Flight schools and farm colleges need an educational hexacopter drone, a six-rotor trainer on which students learn to fly with a payload. Several crews a day use each aircraft, and hard landings are part of the lesson. The school owns the fleet and pays for its repairs, so its own technician must be able to change a blade or an arm with hand tools.

The aircraft travels in van racks, put in any way round, and flies from fenced pens with narrow gates. It works outdoors on damp grass and dusty ground.

The schools already own battery packs and chargers. A pack is a 12-cell lithium polymer type of 44.4 V and 16 Ah, 150 x 196 x 66 mm and 3.9 kg. Their payloads hang from four M4 screws on 100 x 122 mm. They take 100 W at battery voltage, and their signals, through one M12 A-coded 5-pole connector.

The maker builds light machines in small series. It has no dust extraction for cutting carbon sheet, and assembly is bench work by a few people.

| Target | Value |
|---|---|
| Yearly volume | 500 |
| Mass with battery, without payload | 15 kg |
| Payload | 5 kg |
| Flight on one pack | 0.3 h at a mean draw of 2,000 W |
| Full thrust | 90 N a rotor, at no more than 4,000 rpm |
| Width over turning rotors | at most 2.5 m |
| Packed for transport | at most 1,200 mm across, 650 mm high |
| Free height under the payload's mount | at least 250 mm |
| Landing with payload | 1.5 m/s without lasting damage |
| Battery change | no tools |
| Air temperature | -20 to 50 °C |
| Price ex works | at most €7,500 |

The designer's answer:

**What the aircraft has to lift and survive**

My mass estimate is 17 kg with the battery, so 22 kg with the payload. In hover each rotor carries 22 x 9.81 / 6 = 36 N. Full thrust of 90 N is 2.5 times that.

The landing at 1.5 m/s governs the legs and the lower plate. Full thrust governs the arms.

**Fitting 2.2 m of rotors into a 1.2 m rack**

Six rotors on a radius of 750 mm stand 750 mm apart. A 714 mm propeller leaves 36 mm between discs and sweeps 1,500 + 714 = 2,214 mm.

| Choice | Taken | Rejected, and why |
|---|---|---|
| Packing | arms swing sideways by 112° | fixed arms: 2 x (750 + 56) = 1,612 mm over the pods alone; arms that swing down: pod noses 419 + 56 = 475 mm below an arm plane at 490, so 15 mm off the grass |
| Propeller | 714 mm | 500 mm: thrust goes with the fourth power of diameter, so about 22 N at 4,000 rpm |
| Blades | pivoted, folded back along the arm | one piece: packed rotors stand 467 mm apart, so 714 mm propellers set tangentially collide; set radially they reach 824 mm from the centre |
| Centre plates | aluminium | carbon laminate: about 40 % lighter at equal thickness, but the maker can't cut it and bought-in plates work against the price |
| Battery | in a cage under the body | on top: it would cover the satellite receiver |

Packed, the pod noses lie about 518 mm from the centre.

**A hinge that doesn't hang on its pin**

Each arm turns on a vertical 6 mm shoulder screw, 25 mm from the tube's axis. Lift bends the hinge by 90 N x 0.419 m = 38 N m. The pin's ears are 38.5 mm apart at mid-thickness, so alone each would take 980 N. I therefore close two half shells round the joint and wedge them together with a threaded collar on a 3.8° taper, which shares the bending. Its M42 x 2 thread is 14 mm long, so seven turns free it before it slides clear. Only friction holds it: if creep in heat and vibration let it back off, it needs a latch.

Folded, the tube snaps into an acetal clip on the next arm. The arm ahead must be half folded first, so the crew folds all six in steps.

**Holding the arm roots**

Two pairs of half clamps, 57 mm between centres, hold each 35 x 1.5 mm inner tube. Full thrust loads the outer pair with 90 x 672 / 57 = 1,060 N. The tube sees 90 x 615 / 1,268 mm³ = 44 MPa there, and about 3 x 33 = 100 MPa at the edges of the rivet holes, against a yield near 275 for 6061-T6. The clamp's crown is tighter: an estimated 125 MPa against a yield of 160.

One half-clamp casting serves all 24 places. An index screw in each tube keeps its fold axis upright. A cast peg in each pod half does the same for the motor.

**Motor and blades**

The motor drives the propeller directly, so there is no gearbox to buy or service.

| Per rotor | Needed | Available |
|---|---|---|
| Hover at 22 kg | 3.2 x 36 / 90 = 1.3 N m at 2,530 rpm | 1.8 N m lasting |
| Full thrust | 3.2 N m at 4,000 rpm | 3.3 N m at the controller's 40 A; the motor's own peak is 3.5 N m |
| Current at full thrust | 3.2 / 0.083 = 39 A | controller limited to 40 A |

Two 6901 bearings sit 25 mm between centres. The lower one takes the lift.

At 4,000 rpm a blade pulls about 1,400 N. A 10 x 6 mm bronze bush spreads this over the nylon eye: 1,400 / 60 = 23 MPa. The eye's fatigue life when warm and damp isn't shown yet and needs an endurance run. The pivot screw stands in both the hub and a bridge above it, so it works in double shear. Three propellers of each hand let the aircraft hold its heading.

**Legs that spring**

Four struts of 18 x 1 mm tube splay by 19.5°. A landing puts an estimated 750 N on each. The foot stands 109 mm outside the cage's hanger, so the strut bends by 82 N m: 82,000 / 215 mm³ = 380 MPa, and an estimated 390 to 460 with all loads if the skids slide. That rules out 6061-T6, with a yield near 275 MPa, and calls for 7075-T6, with one near 500. The hangers bolt to the cage floor and two box-section bearers, which tie the legs together and carry the payload on four M4 rivet nuts, 100 x 122 mm apart as required.

**Battery without tools**

The pack is strapped to a drawer whose front is the cage's door. A change means pulling the plug, undoing two captive thumb screws and drawing the drawer out. The socket has two cut corners and sunken pins, so a reversed plug stops short of contact.

**Pieces, materials and processes**

Parts that repeat on every arm reach 3,000 a year or more, which pays for moulds and dies.

| Pieces | Material | Process and what it asks |
|---|---|---|
| Upper and lower plate, 2 and 4 mm | aluminium 6061-T6 | laser; self-clinching nuts |
| Cage floor, hood, panel, drawer | aluminium 5052-H32 | laser; all but the floor then bent, with an inside radius of one thickness |
| Root clamps, pod halves, leg sockets | aluminium A380 | die cast with draft; clamp and motor seats milled, leg sockets reamed |
| Body shell, hinge halves, lock collar, blades, lower rungs, skid tees | PA6-GF30 | moulded; the hinge's tube seats bored |
| Canopy | ASA | moulded; passes radio, stands sunlight |
| Arm clip | acetal | moulded |
| Struts, skids | aluminium 7075-T6 | sawn tube, drilled |
| Inner tubes, cage bearers | aluminium 6061-T6 | sawn, drilled |
| Propeller hub | aluminium 7075-T6 | milled; pivot holes reamed |
| Motor base, rotor cap | aluminium 6061-T6 | turned |
| Rotor shaft | stainless steel 420 | turned, hardened, ground |
| Deck | phenolic laminate | routed; this dust needs extraction too, so the cutting must be bought in |
| Plug holder | PA12 | sintered from powder, no tool |

Outer tubes are carbon fibre, bought cut and drilled, so the maker raises no carbon dust. Stators, magnets, speed controllers, avionics and connectors are also bought.

**Current, leads and vibration**

Six motors at peak draw 6 x 39 = 234 A. The main connector bears 150 A lasting and 300 A for 10 s, so the flight controller cuts the sum to 150 A after 5 s. The payload has its own fuse. Its M12 socket carries the signals too, and bears 4 A; 100 W take 2.8 A even at 36 V.

All arm leads run inside the tubes. A loose coil in each inner tube pays out 80 mm, and folding takes 50. Two blades at 4,000 rpm pass at 133 Hz. The 3 mm deck stands on ten posts and should ring at 180 Hz or more, to be tested.

**Assembly and repair**

1. Build the six arms on the bench, with leads and motors.
2. Lay them in the lower half clamps, add the upper halves and the upper plate, drive the index screws, then tighten the clamp bolts to 1.8 N m.
3. Fit shell, power board, legs and cage, then deck, avionics and canopy.
4. Fit the propellers, and slide in the battery drawer.

To change an arm, the technician takes off the canopy, unplugs the avionics' leads, lifts off the deck, unplugs the arm from the power board, removes its index screw and slackens all 24 clamp bolts by a turn. The arm then slides out.

**Check against the brief**

| Target | Verdict |
|---|---|
| 500 a year | not costed: the tooling suits the parts that reach 3,000, but the tools for parts made in smaller numbers, such as shell and canopy, and the assembly hours are not counted yet |
| 15 kg with battery | missed: about 17 kg, partly through the aluminium plates. I know no cheap way to save 2 kg, as carbon plates would take off only about 0.3: would 17 kg do? |
| Payload 5 kg | to be tested with the thrust: 22 kg is 216 N, against a planned 540 N |
| 0.3 h at 2,000 W | met at room temperature, with 600 of the pack's 710 Wh, until wear takes it below 85 % of its capacity; to be tested at -20 °C. A steady hover at 22 kg draws about 2,500 W at 80 % efficiency and lasts only some 14 min |
| 90 N at 4,000 rpm | to be tested |
| Width 2.5 m | met: 2,214 mm |
| Packed 1,200 x 650 mm | met: about 1,040 across, 566 high |
| 250 mm under the mount | met: 292 mm; the aerials behind it hang to 258 |
| Landing at 1.5 m/s | to be tested: the struts have little margin, and drop tests must show whether they need a thicker wall. Touching down on one skid first loads them harder and has still to be worked out. If the skids grip instead of sliding, each leg puts about 2.6 kN into the lower plate, which at 3 mm would come close to yield. It is therefore 4 mm thick, which cuts its bending stress to (3/4)² = 56 % for about 0.15 kg |
| Battery change | met: no tools, once each of the school's packs has been given a fuse and this aircraft's plug |
| -20 to 50 °C, damp, dust | to be tested; the fold joint is not sealed and the shell has open vents, so the joint needs a seal and the power board a protective coating, neither of them in the model yet |
| Hand-tool repairs | met for an arm, though it disturbs all the clamp bolts; missed in part for a blade: blades are changed in matched pairs, and the propeller must then be balanced on a stand. Spare propellers therefore come complete and balanced, to be changed by their four hub screws, though each costs more than two blades: can the schools work that way? |
| €7,500 | not costed; aluminium plates, one clamp casting, direct drive and the untooled plug holder serve it |

Two more weak spots remain. A shorted arm lead could burn before the pack's 150 A fuse blows, so each arm has a 50 A fuse of its own on the power board. At 80 % of its rating it carries the controller's 40 A. A blown fuse stops its rotor, and landing with one blown has to be tested. The fuses are soldered, so changing one takes an iron. The motor leads disturb the compass, so the flight controller corrects it for the measured current.

The arm fuses, lock collars, blades, struts and the lower plate must be tested before I can release the design. The balanced spare propellers, the fold joint's seal and the power board's coating must be ready by then too.

design.py (build123d, millimetres) builds the pieces and their assembly, and ends with product, the parts list, where each made piece names the folder of its shop programs. Part 1 of 4:

FILE: design.py
"""Educational hexacopter: six folding arms, six direct-drive rotors, battery cage and skids. The nose points to -y."""
import functools
import math

from build123d import *


# ---------------------------------------------------------------- layout
ARMS = 6
ARM_Z = 490                     # arm plane above the floor; heights of body, hinge and pod count from it
ROTOR_R = 750
HINGE_R = 331
TUBE_D, TUBE_WALL = 35, 1.5
TUBE_START = 70
M3_CLEAR, M4_CLEAR, M5_CLEAR = 3.4, 4.5, 5.5
CLINCH_HOLE, CLINCH_HOLE_M4 = 4.2, 5.4      # self-clinching nuts M3 and M4
DRAFT, SLIDE_DRAFT = 1, 0.5     # mouldings
SHUT_DRAFT, CAST_DRAFT = 3, 2   # shells; die castings

# ---------------------------------------------------------------- canopy and body shell
FACE_R = 155                    # the six faces that the arms leave
FACE_HALF, FACE_NOSE = 28, 37   # along such a face: to the cheek, to the nose
CHEEK, WAIST = (123, 100), (130, 54)
CANOPY_WALL, CANOPY_RIM, CANOPY_EAVE, CANOPY_BEVEL = 2, 24.5, 36, (11, 21)
LIP_Z, LIP_HALF, LIP_TOP_HALF = -3, 46, 66
CROWN_Z, CROWN_Y, CROWN_FALL_X, CROWN_FALL_Y = 68, 8, 19, 25
HOOD_HALF, HOOD_FLARE, HOOD_FLANK, HOOD_STEP = 52, 10, 20, 8
TROUGH_HALF, TROUGH_FLANK, TROUGH_DEPTH = 20, 18, 3       # along the middle of the hood
CHEEK_X, CHEEK_FLANK, CHEEK_RISE = 100, 20, 4             # the ridge of each cheek
TAIL_BOSS_D, TAIL_BOSS_Z = 13, 57                         # round the two rear screws
CANOPY_SCREWS = [(s * x, y) for x, y in ((37.5, -130), (114, -62), (114, 62), (45, 116)) for s in (1, -1)]
WELL_D, WELL_HOLE = 6.6, 3.8
STATUS_Y, STATUS_SIZE, STATUS_CASE = 132, (30, 9), (40, 18, 18)
SHELL_WALL, SHELL_TOP, SHELL_BROW, SHELL_KNEE, SHELL_FLOOR = 2.2, 35, -5, -27, -46
SHELL_INSET, SHELL_TUCK, SHELL_CHIN = 3, 17, 8          # 0.45 of play under the canopy
NOTCH_W = 41
VENTS, VENT_PITCH, VENT_W, VENT_H, VENT_Z = 7, 8.5, 3.5, 22, -26
GASKET_W, GASKET_T, GASKET_GAP = 3.5, 3, 2      # foam, squeezed by a third
BUTTON_D, BUTTON_Z = 12, 0                      # arming button in the tail
COLLAR_D, COLLAR_R, COLLAR_L, COLLAR_PLUG = 48, 152, 8.6, 4.5

# ---------------------------------------------------------------- centre frame
PLATE_T, PLATE_GAP, PLATE_INSET = 2, 45, 9.5        # the clamps alone set the gap, so the plates follow them as they open and close
LOWER_T = 4                                         # the lower plate takes the legs: 2.6 kN each in the hardest landing
PLATE_TOP, PLATE_BOTTOM = PLATE_GAP / 2 + PLATE_T, -PLATE_GAP / 2 - LOWER_T
PLATE_WINDOW, PLATE_WINDOW_R = 28, 110
CLAMP_R, CLAMP_PITCH, CLAMP_W, CLAMP_POST, CLAMP_GAP = (78, 135), 43, 14, 11.2, 0.8     # bolts at 1.8 N m close the gap by 0.3; with full thrust the crown bears 125 MPa
CLAMP_SEAT, CLAMP_LAND, CLAMP_LEAD_IN, CLAMP_STOCK = TUBE_D + 0.1, 9, 25, 0.3           # the seat is milled; its lead-ins, in degrees, are cast
CLAMP_POCKET, CLAMP_POCKET_Y, CLAMP_WALL = (7, 5), 13.5, 5                              # cored from the plate's side, up to a wall behind the seat
CLAMP_PEG, CLAMP_PEG_Y, CLAMP_PEG_HOLE = (3.1, 1.8), 7, 3.6                             # two cast pegs set each half clamp on its plate, free to centre on the tube
INDEX_R, INDEX_HOLE = 90, 3.1                       # the tip of an M3 screw in it keeps an arm's fold axis upright
SHELL_SCREW_R = 90
BAY_R, DRAIN_D, ACCESS_D = 65, 60, 8        # the power board lifts out through the bay
DECK, DECK_T = [(24, -123), (70, -42), (70, 42), (32, 108)], 3      # on ten posts it rings at 180 Hz or more; the blades pass at 133 Hz at most
DECK_POST_R, DECK_TONGUE_POST = 72.5, (28, 98)
DECK_SLOT_R, DECK_SLOT = 47, (26, 8)
BOARD_R, BOARD_T, BOARD_POST, BOARD_SCREW_R = 63, 2, 6, 56
BOARD_Z = -PLATE_GAP / 2 + BOARD_POST
DECK_Z = PLATE_TOP + BOARD_POST
BOARD_SCREW_ANGLES = (60, 120, 240, 300)
XT60_R, XT60_PITCH, XT60_PIN, XT60_SIZE = 33, 7.2, 4.5, (8, 15.5, 22)
ARM_FUSE, ARM_FUSE_R = (5, 12, 4), 25               # one for each arm, inside its plug; 40 A is 80 % of its rating
FEED_AT, FEED_PITCH, FEED_D = (51, 0), 16, 6        # battery leads
FEED_HOLE, FEED_PAIR = (32, 16), 7                  # the battery socket passes this slot, in plate and shell; the leads' pitch in its grommet
GROMMET_HOLE, SMALL_GROMMET_HOLE, PILOT_PLUG = 10, 8, (-9, 14)
VH_AT, VH_PITCH, VH_PIN, VH_SIZE = (-42, 22), 3.96, 1.7, (7.9, 8.5, 16.5)       # JST-VH, for the payload's supply
AERIAL_WAYS = [(s * 26, 117) for s in (1, -1)]      # through both plates and the shell
CONTROLLER, CONTROLLER_PAD = (44, 64, 14), 3
SIGNAL_PLUG, SIGNAL_AT = (4.2, 7.5, 6), (15, 4)     # JST-GH, half sunk in the controller
PORTS = [(x, y) for y in (26, -26) for x in (-13, 0, 13)]       # status light, radio, arming button; power board, receiver, payload
COIL_R, COIL_PITCH, COIL_TURNS = 10, 56, 3          # the slack of an arm's leads
GUIDE_D, GUIDE_WALL, GUIDE_L, GUIDE_HEAD, GUIDE_LIP, GUIDE_FLAT = 27.4, 1.2, 43, 5, 2, 15.3
RADIO, RADIO_AT = (40, 24, 11), (0, 90)
GNSS_D, GNSS_H, GNSS_AT = 44, 13, (0, -99)

# ---------------------------------------------------------------- hinge; x counts from the fold axis
FOLD_Y, FOLD_ANGLE, HEEL_ANGLE = -25, 112, 120      # the tube seats in the next arm's clip before the heel meets the web
CLIP_AT, CLIP_REACH, CLIP_TIP, CLIP_MOUTH = (2, 35), 57.3, 77, 28.5
CLIP_RANGE, CLIP_CATCH = (-4, 191), 150 - FOLD_ANGLE                # between collar and sleeve; square to the folded tube
CLIP_T, CLIP_BOSS, CLIP_WAIST, CLIP_PIN = 9, 10, 13, (3, 40)
JAW_W, JAW_T, JAW_NECK, JAW_ANGLE = 15, 5, 2.9, 144                 # a jaw thins from the body to its neck, which has no pockets, so that it bends evenly
JAW_ROOT, JAW_FLEX = (51.5, 17), 11.6                               # each jaw springs 3.3 over the tube at 14 N/mm, with 1.2 % of strain; a pull of 40 N frees it
CLIP_GRID, CLIP_WEB, JAW_POCKETS = (11.5, 6.1), 3, (145, 162.5, 180, 197.5, 215)
SLEEVE_D, SLEEVE_X, SLEEVE_RIVETS, RIVET_D, RIVET_HOLE = 40, -63, (-51, -23), 3.2, 3.3
KNUCKLE_X, FACE_X, LEAF_END, LEAF_RING_D = -13, 7, 69, 39.4
EAR_IN, EAR_OUT, EAR_R, WINDOW_Y = 17, 21.5, 10, -13.5
HINGE_PLAY = 0.3
EAR_POCKET = 1.5
TONGUE_X, TONGUE_GROOVES = 35, (17, 26)
LEAF_PIN, LEAF_PIN_X, LEAF_PIN_ANGLE = (3, 6), 21.5, 35             # two dowels key the outer tube to the leaf
SEAT_D, SEAT_STOCK = TUBE_D + 0.1, 0.1                              # both tube seats are bored; the stock at the mouth
TONGUE_ROUND = 10                                                   # where the leaf's half shell runs into its ring
TAPER_R, TAPER_ANGLE = 22.7, 3.8                                    # of tongue, leaf and the collar's skirt, at the collar's mouth
THREAD_D, THREAD_PITCH, THREAD_X, THREAD_SPARE = 42, 2, 41, 3       # the leaf's thread runs on past the collar's
LOCK_D, LOCK_TIP_D, LOCK_X, LOCK_WAIST_X, LOCK_END, LOCK_FLUTES, LOCK_TRAVEL = 50.2, 46.6, 11, 31, 55, 30, 48
LUG_R, LEAF_STOP, HEEL, LUG_SLOTS = 7, 10, (8.5, -6.5), (-10.5, -3.5, 3.5, 10.5)
WEB_X = HEEL[0] * math.cos(math.radians(HEEL_ANGLE)) + HEEL[1] * math.sin(math.radians(HEEL_ANGLE))
PIN_D, BUSH_BORE, BUSH_D, BUSH_L, BUSH_FLANGE, BUSH_FLANGE_T = 6, 6.04, 8, 4, 12, 1
FOLD_PIN = (2 * EAR_OUT + BUSH_FLANGE_T - BUSH_L, 6)            # shoulder and thread
PIN_HOLE = PIN_D + 0.1
CLIP_GAP, CLIP_WASHER = 1.2, (3.2, 9, 1.5)      # a rubber washer is squeezed in that gap

# ---------------------------------------------------------------- pod; x counts from the rotor axis
POD_R, POD_TOP, POD_FLOOR, POD_WALL, POD_SPLIT = 42, 12, -12, 2.3, 0.6
POD_EDGES = (1.3, 3.2)          # bevels of housing and cover
POD_SLEEVE_D, POD_SLEEVE_X, POD_SEAT_X, POD_NECK_X = 41, -95, -58, -39
NOSE_X, NOSE_HALF, NOSE_TIP_HALF, NOSE_TOP = 56, 22, 17.5, 3
POD_LUGS = [(x, s * 22.5) for x in (-84, -69) for s in (1, -1)]
POD_LUG_D, POD_LUG_H, POD_SLOTS = 8.5, 8, (-80, -65)
POD_BOSSES, POD_BOSS_D = [(24, 24), (24, -24)], 7
LENS_W, LENS_H, LENS_T = 25, 7.5, 2.5
FINS, FIN_PITCH, FIN_H, FIN_L = 6, 7, 4, 48
ESC, ESC_X = (56, 34, 12), -4
LIGHT, LIGHT_X, LIGHT_PADS = (26, 10, 1), 49, [(-4, -2), (4, -2)]
PHASE_X, PHASE_BLOCK, PHASE_HOLE, PHASE_BORE = -28, 7, 11, 8
POD_PEG_X, POD_PEG_D = -72.5, 4                     # a peg in each half stands in the tube and keeps the motor upright

# ---------------------------------------------------------------- motor
CAP_D, CAP_Z, CAP_TOP, CAP_T, CAP_BOSS_D, CAP_SPIGOT, CAP_VENTS = 82, 43, 49, 2.5, 42, 2.5, 12
RING_D, RING_BORE, RING_Z = 80, 76, 22.5
BASE_D, BASE_TOP, BASE_SPIGOT_D, BASE_TUBE_D, BASE_SCREW_CIRCLE, BASE_WINDOW_D = 77, 18.5, 29, 30, 40, 14
STATOR_D, STATOR_Z, STATOR_H, SLOTS, POLES, AIR_GAP, COIL_END = 70, 24, 16, 36, 42, 0.5, 2.5
BEARING_BORE, BEARING_D, BEARING_W, BEARING_LAND = 12, 24, 6, 15.8      # 6901
BEARING_Z = (10, 35)
BASE_FOOT, END_CAP = 4, (25, 4, 1)      # the spigot runs on round the retaining screw, and an end cap shuts it off from the phase leads
PRELOAD = (18.9, 23.7, 1.6)     # wave spring under the upper bearing, as fitted: 2.8 free, 65 N
SHAFT_HEAD_D, SHAFT_HEAD_H, SHAFT_TAP, RETAINER_T = 15, 1.5, 12, 1.2
SHAFT_END = BEARING_Z[0] + 0.4  # short of the ring's face, so that the screw clamps both inner rings, spacer and cap
PRESS = 0.03

# ---------------------------------------------------------------- propeller
PIVOT_R, HUB_W, HUB_DISC, HUB_T, HUB_BOSS, HUB_BLOCK, HUB_SCREW_CIRCLE = 32, 15, 42, 6, 10, 40, 32
PIVOT_FIT = PIN_D       # H7 in hub and bridge, for the f7 shoulder of a pivot screw, which so works in double shear
HUB_FILLET, HUB_WINDOW_X, HUB_WINDOW_D, HUB_RECESS = 5, 12.5, 8, 1.8
ROOT_R, ROOT_T, ROOT_L, SHANK_T, BRIDGE_T, BLADE_PIN = 11, 6.2, 35, 4.5, 3, (16, 6)
BLADE_BUSH = (6.03, 10, 6)      # ISO 2795; it spreads the blade's pull over the eye: 23 MPa of bearing and 19 in the net section at 4000 rpm
BLADE_WASHER, BLADE_SHIM = (6.2, 20, 1.5), (6.1, 18, 1)    # both within 0.05, so that the whole stack holds 0.25
DISC_SPRING, SPRING_GAP = (6.2, 12.5, 0.35, 0.8), 1.15     # bore, outside, thickness, free height; the room in which a pair gives 130 N
SHIM_Z = CAP_TOP + HUB_BOSS + SPRING_GAP
BLADE_Z = SHIM_Z + BLADE_SHIM[2] + ROOT_T / 2
BRIDGE_Z = BLADE_Z + ROOT_T / 2 + BLADE_WASHER[2]
BRIDGE_SLOT, BRIDGE_SLOT_X = (16, 7), 15.5
BLADE_RANGE = (-121, 122)       # until the root meets the hub
BLADE_EDGE, BLADE_CAMBER = 0.9, 0.035
BLADE_ROWS = [  # radius, leading edge, trailing edge, thickness, pitch angle
    (38, 5, -5, 2.6, 0), (47, 10.5, -11, 3, 3), (59, 16, -18, 3.5, 8), (73, 19.5, -25, 4.2, 11), (88, 21, -31.5, 4.4, 13.5),
    (105, 21, -34, 4.3, 14.5), (127, 20.5, -33, 4.1, 14.5), (155, 19.5, -30.5, 3.8, 13.5), (190, 18.5, -27.5, 3.4, 12), (230, 17, -24, 3, 10.5),
    (270, 15.5, -21, 2.6, 9.5), (305, 14.5, -18, 2.3, 8.5), (330, 13.5, -16, 2, 8), (345, 13, -15, 1.8, 8), (353, 10, -14.5, 1.6, 8), (357, 3, -13.5, 1.3, 8)]

# ---------------------------------------------------------------- legs; s runs up the strut from the skid's axis
SKID_X, SKID_Z, SKID_L, SPLAY, STRUT_Y = 264, 15, 440, 19.5, 61
LEG_D, LEG_WALL, FITTING_D = 18, 1, 23
RUNG_S, RUNG_RING_H, RUNG_H, RUNG_W, RUNG_SCREW_Y, RUNG_SLOT, RUNG_SLIT = (128, 327), 20, 14, 11, 43, (20, 6), 2
HANGER_BORE, HANGER_SLIT, HANGER_FILLET = LEG_D + 0.1, 2.5, 4.5     # the upper rungs, on which the cage hangs
HANGER_LUG, HANGER_LUG_R = 21, 7                                    # inward from each strut
TEE_L, TEE_H, TEE_BOLT_S, STRUT_FOOT = 28, 32, 22, 12
SOCKET_S = (ARM_Z + PLATE_BOTTOM - SKID_Z) / math.cos(math.radians(SPLAY))
SOCKET_X = SKID_X - SOCKET_S * math.sin(math.radians(SPLAY))
SOCKET_L, SOCKET_D, SOCKET_BOLTS, STRUT_HEAD = 48, 24, (30, 42), 8
SOCKET_FLANGE, SOCKET_T = (30, 46), 5.5
SOCKET_SCREWS = [(x, y) for x in (-9, 5) for y in (-17.5, 17.5)]
SKID_CAP_L, SKID_CAP_MOUTH, SKID_CAP_END, SKID_CAP_GROOVES = 54, 23, 4, (14, 31)
HOLDER_S, HOLDER_X, HOLDER_Y, HOLDER_L, HOLDER_WALL, HOLDER_BOLT_Y = 406, 20, 2, 34, 2.5, -18.5
HOLDER_GROOVES, HOLDER_GROOVE = 3, (1.6, 0.6)
PLUG, PLUG_PITCH, PLUG_PIN, PLUG_TAP = (12, 28), 14, 6, 3.8
PLUG_SHROUD, PLUG_DEPTH, PLUG_SUNK = 1.2, 12, 2     # the socket's pins stand sunk in a shroud
PLUG_KEY = 4                                        # two corners are cut at the minus pole, so the plug goes in one way only

# ---------------------------------------------------------------- cage
CAGE_W, CAGE_L, CAGE_Z, CAGE_TOP, SHEET_T = 228, 244, 308, 390, 2
FLOOR_T = 2.5
CAGE_LIP, CAGE_SCREW_X, CAGE_SCREW_Y, HOOD_SCREW_Y = 18, 102, 111, 80
CAGE_HOLE_D, CAGE_HOLE_X, CAGE_HOLE_EDGE = 3, 33, 6
CAGE_SLOT_W, WALL_SLOT, WALL_PITCH, WALL_ROW_Z = 8, 53, (74, 22), 350
ROOF_SLOT, ROOF_PITCH = 44, (24, 72)
WING_X, WING_HALF, WING_ROOT, WING_SLOT = 146, 74, 96, (134, 60)
CAGE_BOLT_X = 138                                   # in line with the struts
BATTERY, PAD_T, STRAP_Y, STRAP_W, STRAP_T = (150, 196, 66), 3, 36, 20, 1.5
TRAY_T, TRAY_HALF, TRAY_H, TRAY_PLAY, STRAP_Z = 1.5, 78.5, 20, 0.5, 13         # the battery's drawer
TRAY_BACK, TRAY_TONGUE, TONGUE_Y = (90, 14), (49, 73), 112                      # its rear stop, and the tongues beside it
STOP_POST, STOP_POST_X, FINGER_SLOT, FINGER_Y = (7.1, 16), 64, (44, 13), -110
BUMPER = (86, 10, PAD_T)                                                        # foam on that stop
THUMB_AT, THUMB_HOLE = [(s * 45, -106) for s in (1, -1)], 8
BEARER, BEARER_RIVET_X, PAYLOAD_X, RIVET_NUT_HOLE = (15, 1.5), 121, 50, 6
OUTLET, OUTLET_AT, OUTLET_TAB, OUTLET_HOLE = (15, 14, 9), (0, 134), 22, 12.5                            # the payload's M12 socket: across, below and above its seat
AERIAL, AERIAL_AT, AERIAL_TAB, M6_CLEAR = (9, 50), [(s * 45, 132) for s in (1, -1)], 18, 6.6
BATTERY_Z = CAGE_Z + FLOOR_T + TRAY_T + PAD_T
FUSE, FUSE_Z, LEAD_X = (26, 50, 22), 364, (96, 83)      # the holder lies on the pack's side, between the straps
LEAD_Z = WALL_ROW_Z + WALL_PITCH[1]

ON_FLOOR = (Align.CENTER, Align.CENTER, Align.MIN)
HANGING = (Align.CENTER, Align.CENTER, Align.MAX)


# ================================================================ helpers
def tan(degrees):
    return math.tan(math.radians(degrees))


def polar(r, degrees, side=0.0):
    """The point r out along a direction, and side to the left of it."""
    c, s = math.cos(math.radians(degrees)), math.sin(math.radians(degrees))
    return (r * c - side * s, r * s + side * c)


def on_circle(d, count=4, start=45):
    return [polar(d / 2, start + 360 * k / count) for k in range(count)]


def inset(points, by):
    """An anticlockwise polygon with its sides moved in; by is one figure, or one for each side."""
    by = by if isinstance(by, list) else [by] * len(points)
    lines = []
    for (x0, y0), (x1, y1), d in zip(points, points[1:] + points[:1], by):
        length = math.hypot(x1 - x0, y1 - y0)
        a, b = (y0 - y1) / length, (x1 - x0) / length
        lines.append((a, b, a * x0 + b * y0 + d))
    return [((c * e - f * b) / (a * e - d * b), (a * f - d * c) / (a * e - d * b)) for (a, b, c), (d, e, f) in zip(lines[-1:] + lines, lines)]


def faceted(points, levels):
    """Flat facets through a polygon that is inset at each (height, inset)."""
    return Solid.make_loft([Wire.make_polygon([(x, y, z) for x, y in inset(points, by)]) for z, by in levels], ruled=True)


def drafted(outline, levels):
    """The same for an outline with arcs; outline(inset) gives its sketch."""
    return Solid.make_loft([outline(by).face().outer_wire().moved(Location((0, 0, z))) for z, by in levels], ruled=True)


def oblong(x0, x1, y0, y1):
    return [(x0, y0), (x1, y0), (x1, y1), (x0, y1)]


def turned(points, axis=Axis.Z, arc=360):
    """A solid of revolution: (radius, z) about Z, or (x, radius) about X, beginning on the +y side."""
    corners = [(a, 0, b) if axis == Axis.Z else (a, b, 0) for a, b in points]
    return Solid.revolve(Face(Wire.make_polygon(corners)), arc, axis)


def peg(at, d, z0, z1, draft):
    """An upright cone that is d across at z0 and narrows toward z1."""
    return turned([(0, z0), (d / 2, z0), (d / 2 - abs(z1 - z0) * tan(draft), z1), (0, z1)]).moved(Location((*at, 0)))


def slot_peg(at, length, width, z0, z1, draft, angle=0):
    """The same with the outline of a slot."""
    wires = []
    for z, less in ((z0, 0), (z1, abs(z1 - z0) * tan(draft))):
        a, r = (length - width) / 2, width / 2 - less
        wires.append(Wire([Edge.make_line((-a, -r, z), (a, -r, z)), Edge.make_three_point_arc((a, -r, z), (a + r, 0, z), (a, r, z)),
                           Edge.make_line((a, r, z), (-a, r, z)), Edge.make_three_point_arc((-a, r, z), (-a - r, 0, z), (-a, -r, z))]))
    return Solid.make_loft(wires, ruled=True).moved(Location((*at, 0), (0, 0, angle)))


def lead_ins(at, d, half):
    """The chamfers at both mouths of an upright hole."""
    return [peg(at, d + 1, s * half, s * (half - 1.5), 30) for s in (1, -1)]


def bore(at, along, d, depth):
    return Solid.make_cylinder(d / 2, depth, Plane(origin=at, z_dir=along))


# ================================================================ body
def body_outline():
    """The plan of the canopy, anticlockwise from the right end of the nose."""
    front = [polar(FACE_R, -60, -FACE_NOSE), polar(FACE_R, -60, FACE_HALF), (CHEEK[0], -CHEEK[1]), (WAIST[0], -WAIST[1]), (FACE_R, -FACE_HALF)]
    right = front + [(x, -y) for x, y in reversed(front)]
    return right + [(-x, y) for x, y in reversed(right)]


def nose_and_rest(nose, rest):
    return [rest] * (len(body_outline()) - 1) + [nose]


def crown(drop):
    """All below the canopy's top: a raised hood with a trough along its middle, and a ridged cheek each side."""
    sections = []
    for y in range(-180, 181, 45):
        v = ((y - CROWN_Y) / FACE_R) ** 2
        half, step, fade = HOOD_HALF + HOOD_FLARE * v, HOOD_STEP * (1 - 0.7 * v), 1 / (1 + 4 * v)
        top = lambda x, down=0: (x, y, CROWN_Z - drop - CROWN_FALL_Y * v - CROWN_FALL_X * (x / FACE_R) ** 2 - down)
        dip = TROUGH_DEPTH * fade - 1
        edges = [Edge.make_line(top(-TROUGH_HALF, dip), top(TROUGH_HALF, dip))]
        for s in (1, -1):
            creases = [top(s * TROUGH_HALF, dip), top(s * (TROUGH_HALF + TROUGH_FLANK), -1), top(s * half), top(s * (half + HOOD_FLANK), step),
                       top(s * CHEEK_X, step - 1 - CHEEK_RISE * fade), top(s * (CHEEK_X + CHEEK_FLANK), step - 1), top(s * 180, step + 2), (s * 180, y, -40)]
            edges += [Edge.make_line(a, b) for a, b in zip(creases, creases[1:])]
        sections.append(Wire(edges + [Edge.make_line((-180, y, -40), (180, y, -40))]))
    return Solid.make_loft(sections)


@functools.cache
def canopy_form(wall=0):
    """The canopy's outer body or, with a wall, the room in it."""
    lean = lambda z: (z - CANOPY_RIM) * tan(SHUT_DRAFT) + wall
    eave, low, (inward, rise) = CANOPY_EAVE - wall / 3, LIP_Z - wall, CANOPY_BEVEL
    with BuildPart() as form:
        add(faceted(body_outline(), [(low, lean(low)), (eave, lean(eave)), (eave + rise, lean(eave) + inward), (CROWN_Z + 5, lean(eave) + inward + 2)]))
        add(crown(wall * 1.05), mode=Mode.INTERSECT)
        if not wall:
            add([peg(at, TAIL_BOSS_D + 2, TAIL_BOSS_Z - 12, TAIL_BOSS_Z, 6) for at in CANOPY_SCREWS[-2:]])
    return form.part


def canopy_under():
    """What lies below the rim, but for the nose's lip."""
    with BuildPart() as under:
        with Locations((0, 0, CANOPY_RIM)):
            Box(3 * FACE_R, 3 * FACE_R, 60, align=HANGING)
        with BuildSketch(Plane.XZ.offset(FACE_R - 19)):
            Polygon((-LIP_HALF, LIP_Z), (LIP_HALF, LIP_Z), (LIP_TOP_HALF, CANOPY_RIM), (-LIP_TOP_HALF, CANOPY_RIM), align=None)
        extrude(amount=40, mode=Mode.SUBTRACT)
    return under.part


STATUS_RIM = PLATE_TOP + STATUS_CASE[2] + GASKET_GAP


def canopy_posts():
    """Walls of the screw wells, and the rim that presses the status light's gasket."""
    return [*(peg(at, WELL_D + 3.2, CANOPY_RIM - 1, 80, -DRAFT) for at in CANOPY_SCREWS), slot_peg((0, STATUS_Y), *(v + 5 for v in STATUS_SIZE), STATUS_RIM, 60, -3)]


def canopy_openings():
    """Screw wells, and the window of the status light."""
    floor = CANOPY_RIM + CANOPY_WALL
    return [*(peg(at, WELL_D, floor, 80, -DRAFT).fuse(peg(at, WELL_HOLE, CANOPY_RIM, floor, 0)) for at in CANOPY_SCREWS),
            slot_peg((0, STATUS_Y), *STATUS_SIZE, STATUS_RIM - 1, 60, -3)]


def make_canopy():
    with BuildPart() as canopy:
        add(canopy_form())
        add(canopy_form(CANOPY_WALL).cut(*canopy_posts()), mode=Mode.SUBTRACT)
        add(canopy_under(), mode=Mode.SUBTRACT)
        add(canopy_openings(), mode=Mode.SUBTRACT)
    return canopy.part


@functools.cache
def shell_form(wall=0):
    """The shell's outer body or, with a wall, the room in it: upright sides, tucked in below the knee, and a sloping chin."""
    lean = lambda z: SHELL_INSET + (SHELL_TOP - z) * tan(SHUT_DRAFT) + wall
    chin = lambda z: lean(SHELL_BROW) + SHELL_CHIN * (SHELL_BROW - z) / (SHELL_BROW - SHELL_FLOOR)
    floor, knee, top = SHELL_FLOOR + wall, SHELL_KNEE + wall / 3, SHELL_TOP + wall
    return faceted(body_outline(), [(floor, nose_and_rest(chin(floor), lean(knee) + SHELL_TUCK - wall / 2)), (knee, nose_and_rest(chin(knee), lean(knee))),
                                    (SHELL_BROW, lean(SHELL_BROW)), (top, lean(top))])


def notch_sketch(plane, play=0.0):
    """The U that an arm lies in."""
    with BuildSketch(plane) as notch:
        r = NOTCH_W / 2 - play
        Circle(r)
        Polygon((-r, 0), (r, 0), (r + SHELL_TOP * tan(3), SHELL_TOP), (-r - SHELL_TOP * tan(3), SHELL_TOP), align=None)
    return notch.sketch


def shell_notches():
    with BuildPart() as notch:
        extrude(notch_sketch(Plane.YZ.offset(FACE_R - 15)), amount=20)
    return [notch.part.rotate(Axis.Z, 60 * k) for k in range(ARMS)]


def shell_vents():
    with BuildPart() as vents:
        with BuildSketch(Plane.XZ.offset(FACE_R - 22)):
            with Locations((0, VENT_Z)), GridLocations(VENT_PITCH, 0, VENTS, 1):
                SlotOverall(VENT_H, VENT_W - 0.4, rotation=90)
        extrude(amount=20, taper=-DRAFT)
    return vents.part


def shell_points():
    return on_circle(2 * SHELL_SCREW_R, ARMS, 30)


def feed_points():
    return [(FEED_AT[0], FEED_AT[1] + s * FEED_PITCH / 2) for s in (1, -1)]


def shell_inside():
    """Posts under the lower plate and the ribs between them."""
    posts = [peg(at, 13.5, PLATE_BOTTOM, SHELL_FLOOR, -DRAFT) for at in shell_points()]
    ribs = [faceted(oblong(-SHELL_SCREW_R, SHELL_SCREW_R, -0.8, 0.8), [(SHELL_FLOOR, 0), (SHELL_FLOOR + 9, 0.15)]).rotate(Axis.Z, a) for a in (30, 90, 150)]
    return posts + ribs


def shell_openings():
    """From below: pockets and holes for its screws, bays for the leg sockets, ways for the battery leads and the aerials."""
    seat = PLATE_BOTTOM - SHELL_WALL
    pockets = [peg(at, 9, seat, SHELL_FLOOR - 1, -DRAFT).fuse(peg(at, M4_CLEAR, seat, PLATE_BOTTOM, 0)) for at in shell_points()]
    x0, half = SOCKET_X - SOCKET_FLANGE[0] / 2 - 1, SOCKET_FLANGE[1] / 2 + 1
    bays = [faceted(oblong(x0, FACE_R + 5, y - half, y + half), [(SHELL_FLOOR - 1, -1.2), (-PLATE_GAP / 2 - 1.5, 0)]).rotate(Axis.Z, a) for y in (STRUT_Y, -STRUT_Y) for a in (0, 180)]
    low, high = SHELL_FLOOR - 1, SHELL_FLOOR + SHELL_WALL
    return pockets + bays + [slot_peg(FEED_AT, *FEED_HOLE, low, high, 0, 90), *(peg(at, GROMMET_HOLE, low, high, 0) for at in AERIAL_WAYS)]


TAIL_Y = max(y for _, y in body_outline()) - SHELL_INSET - (SHELL_TOP - BUTTON_Z) * tan(SHUT_DRAFT)
BUTTON_PLANE = Plane(origin=(0, TAIL_Y, BUTTON_Z), z_dir=(0, 1, -tan(SHUT_DRAFT)))


def make_body_shell(drilled=True):
    with BuildPart() as shell:
        add(shell_form())
        add(shell_form(SHELL_WALL).cut(*shell_inside()), mode=Mode.SUBTRACT)
        add(shell_notches(), mode=Mode.SUBTRACT)
        add(shell_vents(), mode=Mode.SUBTRACT)
        add(shell_openings(), mode=Mode.SUBTRACT)
        if drilled:
            add(bore(BUTTON_PLANE.origin, -BUTTON_PLANE.z_dir, BUTTON_D, 2 * SHELL_WALL), mode=Mode.SUBTRACT)
    return shell.part


def make_canopy_gasket():
    with BuildPart() as gasket:
        with BuildSketch():
            Polygon(*inset(body_outline(), SHELL_INSET), align=None)
            Polygon(*inset(body_outline(), SHELL_INSET + GASKET_W), align=None, mode=Mode.SUBTRACT)
        extrude(amount=GASKET_T)
    return gasket.part


def make_light_gasket():
    with BuildPart() as gasket:
        with BuildSketch():
            SlotOverall(*(v + 2 * GASKET_W for v in STATUS_SIZE))
            SlotOverall(*(v - 1 for v in STATUS_SIZE), mode=Mode.SUBTRACT)
        extrude(amount=GASKET_T)
    return gasket.part


def make_root_collar():
    """Rubber ring round an arm, with a plug behind it that fills the shell's notch."""
    with BuildPart() as collar:
        Cylinder(COLLAR_D / 2, COLLAR_L, align=ON_FLOOR)
        fillet(collar.edges().sort_by(Axis.Z)[-1], 2)
        extrude(notch_sketch(Plane.XY, 0.1), amount=-COLLAR_PLUG)
        Hole(TUBE_D / 2 - 0.5)
    return collar.part


def clamp_points():
    return [polar(r, 60 * k, s * CLAMP_PITCH / 2) for k in range(ARMS) for r in CLAMP_R for s in (1, -1)]


def socket_points():
    return [(s * (SOCKET_X + x), s * (y0 + y)) for s in (1, -1) for y0 in (-STRUT_Y, STRUT_Y) for x, y in SOCKET_SCREWS]


def board_points():
    return [polar(BOARD_SCREW_R, a) for a in BOARD_SCREW_ANGLES]


def deck_points():
    x, y = DECK_TONGUE_POST
    return on_circle(2 * DECK_POST_R, ARMS, 30) + oblong(-x, x, -y, y)


def index_points():
    return on_circle(2 * INDEX_R, ARMS, 0)


def vh_points():
    return [(VH_AT[0] + s * VH_PITCH / 2, VH_AT[1]) for s in (-1, 1)]


def plate_sketch():
    with BuildSketch() as plate:
        Polygon(*inset(body_outline(), nose_and_rest(PLATE_INSET + 3, PLATE_INSET)), align=None)
        fillet(plate.vertices(), 5)
        with Locations(*[polar(r, 60 * k, s * CLAMP_PEG_Y) for k in range(ARMS) for r in CLAMP_R for s in (1, -1)]):
            Circle(CLAMP_PEG_HOLE / 2, mode=Mode.SUBTRACT)
        with Locations(*AERIAL_WAYS):
            Circle(SMALL_GROMMET_HOLE / 2, mode=Mode.SUBTRACT)
        with PolarLocations(PLATE_WINDOW_R, ARMS):
            RectangleRounded(PLATE_WINDOW, PLATE_WINDOW, 8, mode=Mode.SUBTRACT)
    return plate.sketch


def make_lower_plate():
    with BuildPart() as plate:
        with BuildSketch():
            add(plate_sketch())
            with Locations(*socket_points()):
                Circle(M4_CLEAR / 2, mode=Mode.SUBTRACT)
            with Locations(*board_points()):
                Circle(CLINCH_HOLE / 2, mode=Mode.SUBTRACT)
            with Locations(*clamp_points(), *shell_points()):
                Circle(CLINCH_HOLE_M4 / 2, mode=Mode.SUBTRACT)
            with Locations(FEED_AT):
                SlotOverall(*FEED_HOLE, rotation=90, mode=Mode.SUBTRACT)
            Circle(DRAIN_D / 2, mode=Mode.SUBTRACT)
        extrude(amount=LOWER_T)
    return plate.part


def make_upper_plate():
    with BuildPart() as plate:
        with BuildSketch():
            add(plate_sketch())
            Circle(BAY_R, mode=Mode.SUBTRACT)
            with Locations(*clamp_points()):
                Circle(M4_CLEAR / 2, mode=Mode.SUBTRACT)
            with Locations(*socket_points()):
                Circle(ACCESS_D / 2, mode=Mode.SUBTRACT)
            with Locations(*CANOPY_SCREWS, *deck_points(), *index_points()):
                Circle(CLINCH_HOLE / 2, mode=Mode.SUBTRACT)
        extrude(amount=PLATE_T)
    return plate.part


CLAMP_H, CLAMP_SEAT_Z = (PLATE_GAP - CLAMP_GAP) / 2, (PLATE_GAP - TUBE_D + CLAMP_SEAT) / 2


def clamp_plan(less):
    """Widest at the crown, with a post at each end."""
    y, r = CLAMP_PITCH / 2, CLAMP_POST / 2 - less
    with BuildSketch() as plan:
        with BuildLine():
            for s in (1, -1):
                ThreePointArc((s * r, -y), (s * (CLAMP_W / 2 - less), 0), (s * r, y))
                ThreePointArc((-r, s * y), (0, s * (y + r)), (r, s * y))
        make_face()
    return plan.sketch


def clamp_pockets():
    behind_seat = bore((-CLAMP_W, 0, CLAMP_SEAT_Z), (1, 0, 0), CLAMP_SEAT + 2 * CLAMP_WALL, 2 * CLAMP_W)
    return [slot_peg((0, s * CLAMP_POCKET_Y), *CLAMP_POCKET, 0, CLAMP_H, SHUT_DRAFT).cut(behind_seat) for s in (1, -1)]


def make_root_clamp(milled=True):
    """Half a tube clamp, pegged to a plate; the tube runs along x."""
    r, stock, slope = CLAMP_SEAT / 2, CLAMP_STOCK * (not milled), tan(CLAMP_LEAD_IN)
    land, mouth = CLAMP_LAND / 2 - stock / slope, r + (CLAMP_W - CLAMP_LAND) / 2 * slope
    seat = [(-CLAMP_W / 2, 0), (-CLAMP_W / 2, mouth), (-land, r - stock), (land, r - stock), (CLAMP_W / 2, mouth), (CLAMP_W / 2, 0)]
    with BuildPart() as clamp:
        add(drafted(clamp_plan, [(0, 0), (CLAMP_H, CLAMP_H * tan(SHUT_DRAFT))]))
        add([peg((0, s * CLAMP_PITCH / 2), M4_CLEAR, CLAMP_H, 0, -1.5) for s in (1, -1)], mode=Mode.SUBTRACT)
        with Locations((0, 0, CLAMP_SEAT_Z)):
            add(turned(seat, Axis.X), mode=Mode.SUBTRACT)
        add(clamp_pockets(), mode=Mode.SUBTRACT)
        add([peg((0, s * CLAMP_PEG_Y), CLAMP_PEG[0], 0, -CLAMP_PEG[1], 8) for s in (1, -1)])
    return clamp.part


def tapped(d, pitch, z, depth):
    """A blind thread on the z axis, with the drill's hole and point beyond it."""
    way, core = math.copysign(1, depth), (d - pitch) / 2
    drilled = z + depth + way * 3 * pitch
    return turned([(0, z), (d / 2, z), (d / 2, z + depth), (core, z + depth), (core, drilled), (0, drilled + way * core / tan(59))])


def make_deck():
    with BuildPart() as deck:
        with BuildSketch() as plan:
            Polygon(*DECK, *[(-x, y) for x, y in reversed(DECK)], align=None)
            fillet(plan.vertices(), 8)
            with PolarLocations(DECK_SLOT_R, ARMS):
                SlotOverall(*DECK_SLOT, rotation=90, mode=Mode.SUBTRACT)
            with Locations(*deck_points()):
                Circle(M3_CLEAR / 2, mode=Mode.SUBTRACT)
        extrude(amount=DECK_T)
    return deck.part


def make_power_board():
    with BuildPart() as board:
        with BuildSketch():
            Circle(BOARD_R)
            with Locations(*board_points()):
                Circle(3.2 / 2, mode=Mode.SUBTRACT)
            with Locations(*[polar(XT60_R, 60 * k, s * XT60_PITCH / 2) for k in range(ARMS) for s in (1, -1)], *feed_points()):
                Circle(XT60_PIN / 2, mode=Mode.SUBTRACT)
            with Locations(*vh_points()):
                Circle(VH_PIN / 2, mode=Mode.SUBTRACT)
        extrude(amount=BOARD_T)
    return board.part


# ================================================================ arm
def rivet_places():
    """Point on the sleeve and outward direction of its eight rivets: on top, on both sides and below."""
    return [((x, y * SLEEVE_D / 2, z * SLEEVE_D / 2), (0, y, z)) for x in SLEEVE_RIVETS for y, z in ((0, 1), (1, 0), (0, -1), (-1, 0))]


def tube_x(d, wall, x0, x1):
    return turned([(x0, d / 2 - wall), (x1, d / 2 - wall), (x1, d / 2), (x0, d / 2)], Axis.X)


INDEX_X = INDEX_R - HINGE_R


def make_inner_tube():
    with BuildPart() as tube:
        add(tube_x(TUBE_D, TUBE_WALL, TUBE_START - HINGE_R, KNUCKLE_X))
        for (x, _, _), way in rivet_places():
            add(bore((x, 0, 0), way, RIVET_HOLE, TUBE_D), mode=Mode.SUBTRACT)
        add(bore((INDEX_X, 0, 0), (0, 0, 1), INDEX_HOLE, TUBE_D), mode=Mode.SUBTRACT)
    return tube.part


def make_lead_guide():
    """Glued into each end of an inner tube, along -z; it keeps the leads off the sawn edge and off the tips of rivets and screws."""
    head, r = TUBE_D / 2 - TUBE_WALL - 0.1, GUIDE_D / 2
    tip = r - (GUIDE_L - GUIDE_HEAD) * tan(SLIDE_DRAFT)
    with BuildPart() as guide:
        with BuildSketch(Plane.XZ) as section:
            Polygon((tip - GUIDE_WALL, -GUIDE_L), (tip, -GUIDE_L), (r, -GUIDE_HEAD), (head - 0.4, -GUIDE_HEAD), (head, 1 - GUIDE_HEAD), (head, 0),
                    (head - 0.4, GUIDE_LIP), (head - 1.6, GUIDE_LIP), (r - GUIDE_WALL, -GUIDE_HEAD), align=None)
            fillet(section.vertices().filter_by(lambda v: abs(v.X - r + GUIDE_WALL) < 0.01), 12)
            fillet(section.vertices().group_by(Axis.Y)[-1], 0.5)
        revolve(axis=Axis.Z)
        add(faceted(oblong(GUIDE_FLAT, TUBE_D, -r, r), [(-GUIDE_HEAD, -0.1), (0, 0), (GUIDE_LIP, -0.1)]), mode=Mode.SUBTRACT)     # it sinks the gate
    return guide.part


def leaf_pin_ways():
    return [(0, -math.cos(math.radians(LEAF_PIN_ANGLE)), s * math.sin(math.radians(LEAF_PIN_ANGLE))) for s in (1, -1)]


def leaf_pin_holes():
    return [bore((LEAF_PIN_X, 0, 0), way, LEAF_PIN[0] + 0.1, TUBE_D) for way in leaf_pin_ways()]


def make_outer_tube():
    """Its holes, drilled in one jig, set the pod square to the fold axis."""
    with BuildPart() as tube:
        add(tube_x(TUBE_D, TUBE_WALL, LEAF_STOP, ROTOR_R - HINGE_R + POD_SEAT_X - 0.2))
        add(leaf_pin_holes(), mode=Mode.SUBTRACT)
        with Locations((ROTOR_R - HINGE_R + POD_PEG_X, 0)):
            Hole(POD_PEG_D / 2 + 0.05)
    return tube.part


def cone_x(x0, x1, r):
    """A core that has this radius at x0 and opens toward x1."""
    return turned([(x0, 0), (x0, r), (x1, r + abs(x1 - x0) * tan(SLIDE_DRAFT)), (x1, 0)], Axis.X)


def tube_seat(x0, mouth, bored):
    """A tube's seat from its shoulder at x0: bored parallel, or as it is cored."""
    way = math.copysign(1, mouth - x0)
    if bored:
        r = SEAT_D / 2
        return turned([(x0, 0), (x0, r), (mouth - way * 0.5, r), (mouth, r + 0.5), (mouth, 0)], Axis.X)
    return cone_x(x0, mouth + way * 30, SEAT_D / 2 - SEAT_STOCK - abs(mouth - x0) * tan(SLIDE_DRAFT))


def along_x(y0, y1, z0, z1, x0, x1):
    """A block from x0 to x1 that grows toward x1 by a slide's draft."""
    return faceted(oblong(y0, y1, z0, z1), [(x0, 0), (x1, -abs(x1 - x0) * tan(SLIDE_DRAFT))]).moved(Plane.YZ.location)


def taper(x):
    """A point of the cone on which the collar wedges tongue and leaf against each other."""
    return (x, TAPER_R - (x - LOCK_X) * tan(TAPER_ANGLE))


def tongue_profile(start):
    """Tongue and leaf inside the collar's skirt: one cone from end to end, with grooves that core it out."""
    floor = SLEEVE_D / 2 + 0.3
    grooves = [p for x in TONGUE_GROOVES for p in (taper(x - 2.2), (x - 1.5, floor), (x + 1.5, floor), taper(x + 2.2))]
    return [taper(start), *grooves, taper(TONGUE_X)]


def split_side():
    """All on the leaf's side of the faces on which leaf and tongue meet; these have the draft of both moulds."""
    high, x1 = TAPER_R + 1, TONGUE_X + 30
    section = [(WINDOW_Y - 2, -high), (-high * tan(DRAFT), -high), (0, 0), (-high * tan(DRAFT), high), (WINDOW_Y - 2, high)]
    return faceted(section, [(FACE_X, 0), (x1, (FACE_X - x1) * tan(SLIDE_DRAFT))]).moved(Plane.YZ.location)


def hinge_root_hollows(bored=False):
    """What the three slides form: the tube's seat, the front with the knuckle's gap, and the clip's gap."""
    r = TUBE_D / 2 - TUBE_WALL
    seat = tube_seat(KNUCKLE_X, SLEEVE_X, bored)
    passage = turned([(KNUCKLE_X, 0), (KNUCKLE_X, r), (KNUCKLE_X + 3, r + 0.05), (KNUCKLE_X + 6, r + 1.3), (FACE_X, r + 1.5), (FACE_X, 0)], Axis.X)
    bevel = faceted([(TONGUE_X - TONGUE_ROUND - 7, -3), (TONGUE_X + 3, -3), (TONGUE_X + 3, TONGUE_ROUND)], [(-TAPER_R - 1, 0), (TAPER_R + 1, 0)])
    front = passage.fuse(cone_x(FACE_X, TONGUE_X + 30, SEAT_D / 2), bevel, along_x(-45, WINDOW_Y, -EAR_IN, EAR_IN, WEB_X, TONGUE_X + 30), split_side())
    gap = faceted(oblong(-EAR_IN + 0.25, EAR_IN - 0.25, KNUCKLE_X - 2, FACE_X + 2), [(5, 0), (75, -70 * tan(SLIDE_DRAFT))]).moved(Plane.ZX.location)
    return seat, front, gap


def ear_pockets():
    """Three pockets in each ear; the two beside the fold pin are shallow, and leave the ear its strength."""
    outlines = [[(-10.5, -18), (0, -16.5), (-10.5, -6)], [(3.5, -16.5), (3.5, -6), (-7, -6)], [(-10.5, 6), (3.5, 6), (3.5, 26), (-4, 26)]]
    with BuildPart() as pockets:
        floors = (EAR_OUT - EAR_POCKET, EAR_OUT - EAR_POCKET, EAR_IN + 2.2)
        add([faceted(outline, [(s * z, 0.1), (s * (EAR_OUT + 1), 0)]) for outline, z in zip(outlines, floors) for s in (1, -1)])
        add(bore((KNUCKLE_X, 0, 0), (1, 0, 0), SLEEVE_D - 0.4, 30), mode=Mode.SUBTRACT)
    return pockets.part


def make_hinge_root(drilled=True):
    """Sleeve on the inner tube, ears for the fold pin and the clip, and a half-round tongue."""
    seat, front, clip_gap = hinge_root_hollows(drilled)
    cx, cy = CLIP_AT
    with BuildPart() as root:
        side = FOLD_Y - EAR_R
        plan = [(KNUCKLE_X, side + 1), (KNUCKLE_X + 1, side), *[(x, FOLD_Y + y) for x, y in (polar(EAR_R + 0.4, a) for a in (-74, -42, -10, 22, 55))],
                (FACE_X - 1, cy - 8), *[(cx + x, cy + y) for x, y in (polar(6.2, a) for a in (-15, 25, 65, 105, 145))], (KNUCKLE_X, 16)]
        add(faceted(plan, [(-EAR_OUT, EAR_OUT * tan(DRAFT)), (0, 0), (EAR_OUT, EAR_OUT * tan(DRAFT))]))
        add(clip_gap, mode=Mode.SUBTRACT)
        add(ear_pockets(), mode=Mode.SUBTRACT)
        add(turned([(SLEEVE_X, 0), (SLEEVE_X, SLEEVE_D / 2), (FACE_X - 2.5, SLEEVE_D / 2), *tongue_profile(FACE_X + 0.5), (TONGUE_X, 0)], Axis.X))
        add(peg((sum(SLEEVE_RIVETS) / 2, 0), 12, TUBE_D / 2 - 1, EAR_OUT - 0.5, 5))      # accessory pad
        add([seat, front], mode=Mode.SUBTRACT)
        if drilled:
            with Locations((0, FOLD_Y)):
                Hole(BUSH_D / 2)
            with Locations(CLIP_AT):
                Hole(CLIP_PIN[0] / 2 + 0.1)
            for (x, _, _), way in rivet_places():
                add(bore((x, 0, 0), way, RIVET_HOLE, SLEEVE_D), mode=Mode.SUBTRACT)
    return root.part


def leaf_bore(bored=False):
    r = TUBE_D / 2 - TUBE_WALL - 1
    return tube_seat(LEAF_STOP, LEAF_END, bored).fuse(turned([(FACE_X, 0), (FACE_X, r), (LEAF_STOP, r + 0.1), (LEAF_STOP, 0)], Axis.X))

def lug_slots():
    """Slots between the lug's ribs; they leave a sleeve round the pin."""
    r = PIN_D / 2 + 2.2
    with BuildPart() as slots:
        with Locations(*[(0, FOLD_Y + 1, z) for z in LUG_SLOTS]):
            add(faceted(oblong(-1.7, 1.7, -LUG_R - 2, HEEL[0] + 2), [(0, 0), (-40, -40 * tan(DRAFT))]).moved(Plane.ZX.location))
        with BuildSketch(), Locations((0, FOLD_Y)):
            Circle(r)
            Polygon((-r, 0), (r, 0), (r + 0.2, 3), (-r - 0.2, 3), align=None)
        extrude(amount=EAR_IN, both=True, mode=Mode.SUBTRACT)
    return slots.part


def tongue_room(less):
    """The plan of what the leaf leaves free for the tongue."""
    side = 2 * TONGUE_X
    with BuildSketch() as room:
        with Locations(Pos(FACE_X, 0) * Rot(0, 0, SLIDE_DRAFT)), Locations((TONGUE_X + HINGE_PLAY + 0.2 - FACE_X - side / 2, side / 2)):
            RectangleRounded(side - 2 * less, side - 2 * less, TONGUE_ROUND - less)
    return room.sketch


def make_hinge_leaf(drilled=True):
    """The other half of the tongue, a threaded ring round the outer tube, and a ribbed lug on the pin."""
    back, lug_h, r, ring = FACE_X + HINGE_PLAY, EAR_IN - 0.15, THREAD_D / 2, LEAF_RING_D / 2
    neck = WINDOW_Y - FOLD_Y - HINGE_PLAY
    with BuildPart() as leaf:
        add(turned([(back - 0.2, 0), *tongue_profile(back + 0.2), (TONGUE_X + 0.2, r), (LOCK_END - 1, r), (LOCK_END, ring),      # M42 x 2
                    (LEAF_END - 0.6, ring), (LEAF_END, ring - 0.6), (LEAF_END, 0)], Axis.X))
        add(drafted(tongue_room, [(-24, -24 * tan(DRAFT)), (0, 0), (24, -24 * tan(DRAFT))]), mode=Mode.SUBTRACT)
        with BuildSketch():
            with Locations((0, FOLD_Y)):
                Circle(LUG_R)
                Polygon((0, -LUG_R + 0.2), HEEL, (HEEL[0], neck), (3, neck), (-2, 6), align=None)
        extrude(amount=lug_h, both=True, taper=DRAFT)
        add([leaf_bore(drilled), lug_slots(), *(leaf_pin_holes() if drilled else [])], mode=Mode.SUBTRACT)
        add([peg((4.4, FOLD_Y + 5.6), 3.4, s * 0.8, s * lug_h, -DRAFT) for s in (1, -1)], mode=Mode.SUBTRACT)
        add([peg((0, FOLD_Y), PIN_HOLE if drilled else PIN_D - 0.8, 0, s * lug_h, 0 if drilled else -DRAFT) for s in (1, -1)], mode=Mode.SUBTRACT)
    return leaf.part


def make_lock_collar(threaded=True):
    """A fluted nut, M42 x 2, that runs on the leaf; its tapered skirt wedges tongue and leaf together, with 2.5 of travel left for wear."""
    r = THREAD_D / 2
    waist = LOCK_D / 2 - (LOCK_WAIST_X - LOCK_X) * tan(DRAFT)
    thread = [(THREAD_X, r), (LOCK_END, r)] if threaded else [(THREAD_X, r - 1.1), (LOCK_END, r - 1.3)]
    with BuildPart() as lock:
        add(turned([(LOCK_X, TAPER_R + 0.5), taper(LOCK_X + 0.6), taper(TONGUE_X - 1), (THREAD_X, r + 0.08), *thread,
                    (LOCK_END, LOCK_TIP_D / 2 - 0.8), (LOCK_END - 0.8, LOCK_TIP_D / 2), (LOCK_WAIST_X, waist), (LOCK_X, LOCK_D / 2)], Axis.X))
        vees = [Wire.make_polygon([(x, -1.2, z + 0.4), (x, 0, z - 0.4), (x, 1.2, z + 0.4)]) for x, z in ((LOCK_X + 4, LOCK_D / 2), (LOCK_WAIST_X, waist), (LOCK_END, LOCK_TIP_D / 2))]
        flute = Solid.make_loft(vees, ruled=True)
        add([flute.rotate(Axis.X, 360 * (k + 0.5) / LOCK_FLUTES) for k in range(LOCK_FLUTES)], mode=Mode.SUBTRACT)
    return lock.part


def clip_outline(less):
    half, r, out, neck = EAR_IN - CLIP_GAP - 0.2 - less, TUBE_D / 2 + 0.1 + less, TUBE_D / 2 + JAW_T - less, TUBE_D / 2 + JAW_NECK - less
    jaw = lambda radius, a: Vector(CLIP_REACH, 0) + Vector(*polar(radius, a))
    throat = math.degrees(math.asin(CLIP_MOUTH / (TUBE_D + 0.2)))
    with BuildSketch() as outline:
        with BuildLine():
            Line((less, -half), (less, half))
            ThreePointArc(jaw(r, throat), jaw(r, 180), jaw(r, -throat))
            for s in (1, -1):
                Line((less, s * half), (8, s * half))
                ThreePointArc((8, s * half), (24, s * (CLIP_WAIST - less)), jaw(out, s * JAW_ANGLE))
                ThreePointArc(jaw(out, s * JAW_ANGLE), jaw(neck, s * 110), jaw(neck, s * 84))
                Polyline(jaw(neck, s * 84), (CLIP_TIP - 1.5 - less, s * (out + 0.5)), (CLIP_TIP - less, s * (r + 1.6)), jaw(r, s * throat))
        make_face()
        fillet(outline.vertices().filter_by(lambda v: abs(v.X - jaw(out, JAW_ANGLE).X) < 0.01), 4 + less)
    return outline.sketch


def clip_pockets():
    with BuildSketch() as pockets:
        with Locations((24.5, 0)), GridLocations(CLIP_GRID[0] + 1.6, CLIP_GRID[1], 2, 4):
            RectangleRounded(CLIP_GRID[0], CLIP_GRID[1] - 1.6, 1)
        with Locations((CLIP_REACH, 0)):
            Circle(TUBE_D / 2 + JAW_T + 0.2, mode=Mode.SUBTRACT)
        with Locations((7.9, 0)):
            RectangleRounded(5.4, 4 * CLIP_GRID[1] + 2, 1)
        for angle in JAW_POCKETS:
            with Locations((CLIP_REACH, 0)), PolarLocations(TUBE_D / 2 + JAW_T / 2, 1, angle):
                SlotOverall(4.6, 1.8, rotation=90)
        for s in (1, -1):
            with Locations((CLIP_TIP - 8, s * 18.9)):
                SlotOverall(8, 2.6, rotation=s * 16)
    return pockets.sketch


def clip_cores():
    return [peg((0, 0), 2.5, 0, s * (EAR_IN + 30), -DRAFT).rotate(Axis.X, -90) for s in (1, -1)]


def make_arm_clip(drilled=True):
    """Its jaws snap over the next arm's tube when that is folded. It lies flat here, its pivot along y."""
    high = JAW_W / 2
    side = [(-1, CLIP_T / 2), (8, CLIP_T / 2), (CLIP_REACH - TUBE_D / 2 - JAW_T, high), (CLIP_TIP + 1, high)]
    with BuildPart() as pockets:
        extrude(Plane.XY.offset(high) * clip_pockets(), amount=CLIP_WEB / 2 - high, taper=DRAFT)
        mirror(about=Plane.XY)
    with BuildPart() as clip:
        add(drafted(clip_outline, [(z, abs(z) * tan(DRAFT)) for z in (-high - 1, 0, high + 1)]))
        with BuildSketch(Plane.XZ):
            Polygon(*[(x, -z) for x, z in side], *reversed(side), align=None)
        extrude(amount=TUBE_D, both=True, mode=Mode.INTERSECT)
        add(pockets.part, mode=Mode.SUBTRACT)
        add(bore((0, -EAR_IN, 0), (0, 1, 0), CLIP_BOSS, 2 * EAR_IN - CLIP_GAP))
        add(bore((0, -EAR_IN, 0), (0, 1, 0), CLIP_PIN[0], 2 * EAR_IN) if drilled else clip_cores(), mode=Mode.SUBTRACT)
    return clip.part


BUSH_SEAT = [(BUSH_D / 2 - 0.3, -BUSH_L), (BUSH_D / 2 + PRESS, 0.4 - BUSH_L), (BUSH_D / 2 + PRESS, 0), (BUSH_FLANGE / 2, 0)]      # knurled


def make_bush(hole, flange):
    with BuildPart() as bush:
        add(turned([(0, -BUSH_L), *BUSH_SEAT, (BUSH_FLANGE / 2, flange), (0, flange)]))
        Hole(hole / 2)
    return bush.part


def make_hinge_bush():
    return make_bush(BUSH_BORE, BUSH_FLANGE_T)


def make_threaded_bush():   # M5; the fold pin's shoulder seats on it
    return make_bush(5, FOLD_PIN[1] - BUSH_L)


# ================================================================ pod
def pod_plan(wall=0.0):
    """Round under the motor, with a neck to the sleeve and a nose for the light."""
    r, neck = POD_R - wall, POD_SLEEVE_D / 2 - 0.6 - wall
    nose = math.degrees(math.asin((NOSE_HALF - wall) / r))
    with BuildSketch() as plan:
        with BuildLine():
            back = POD_SEAT_X - 4 + 1.9 * wall
            Line((back, -neck), (back, neck))
            Line((NOSE_X - wall, wall - NOSE_TIP_HALF), (NOSE_X - wall, NOSE_TIP_HALF - wall))
            for s in (1, -1):
                ThreePointArc((back, s * neck), (-45, s * (neck + 3.4)), polar(r, s * 130))
                ThreePointArc(polar(r, s * 130), (0, s * r), polar(r, s * nose))
                Line(polar(r, s * nose), (NOSE_X - wall, s * (NOSE_TIP_HALF - wall)))
        make_face()
    return plan.sketch


def pod_room(high, edge):
    """The room in a pod half, which lies above its joint face."""
    r = TUBE_D / 2
    with BuildPart() as room:
        add(drafted(pod_plan, [(0, POD_WALL), (high - POD_WALL - edge * 0.6, POD_WALL + 0.5), (high - POD_WALL, POD_WALL + 0.5 + edge * 0.6)]))
        add(turned([(POD_SLEEVE_X - 2, 0), (POD_SLEEVE_X - 2, r), (POD_SEAT_X - 0.2, r), (POD_SEAT_X, r - TUBE_WALL + 0.3), (POD_NECK_X - 1, high - POD_WALL - 1), (POD_NECK_X, 0)], Axis.X, 180))
        add(peg((POD_PEG_X, 0), POD_PEG_D, r + 0.2, r - TUBE_WALL, 3), mode=Mode.SUBTRACT)
    return room.part


def pod_form(high, edge):
    """The outer body of a pod half, with its half of the tube clamp."""
    r = POD_SLEEVE_D / 2
    with BuildPart() as form:
        add(drafted(pod_plan, [(0, 0), (high - edge, (high - edge) * tan(1.5)), (high, high * tan(1.5) + edge)]))
        add(turned([(POD_SLEEVE_X - 2, 0), (POD_SLEEVE_X - 2, r), (POD_SEAT_X, r), (POD_NECK_X, high - 0.6), (POD_NECK_X, 0)], Axis.X, 180))
        split(bisect_by=Plane(origin=(POD_SLEEVE_X, 0, r), z_dir=(1, 0, -tan(SHUT_DRAFT))))
        add([peg(at, POD_LUG_D, 0, POD_LUG_H, CAST_DRAFT) for at in POD_LUGS])
        (x0, y), (x1, _) = POD_LUGS[0], POD_LUGS[-1]
        add([slot_peg(((x0 + x1) / 2, s * (y - 1.5)), x1 - x0 + 16, POD_LUG_D, 0, 3.5, CAST_DRAFT) for s in (1, -1)])
    return form.part


def nose_slope(drop):
    with BuildPart() as slope:
        with BuildSketch(Plane.XZ):
            Polygon((POD_R - 2, POD_TOP + 1 - drop), (NOSE_X + 2, NOSE_TOP - 1 - drop), (NOSE_X + 2, POD_TOP + 5), (POD_R - 2, POD_TOP + 5), align=None)
        extrude(amount=POD_R, both=True)
    return slope.part


def housing_room():
    return pod_room(POD_TOP, POD_EDGES[0]).cut(nose_slope(POD_WALL * 1.15), *[peg(at, POD_BOSS_D - 0.6, 0, POD_TOP, -CAST_DRAFT) for at in POD_BOSSES])


def joint_gap(posts):
    """Half the gap between the halves, which the gasket fills; the two posts meet and limit its squeeze."""
    return Solid.make_box(200, 100, POD_SPLIT + 1, Plane((-120, -50, -1))).cut(*posts)
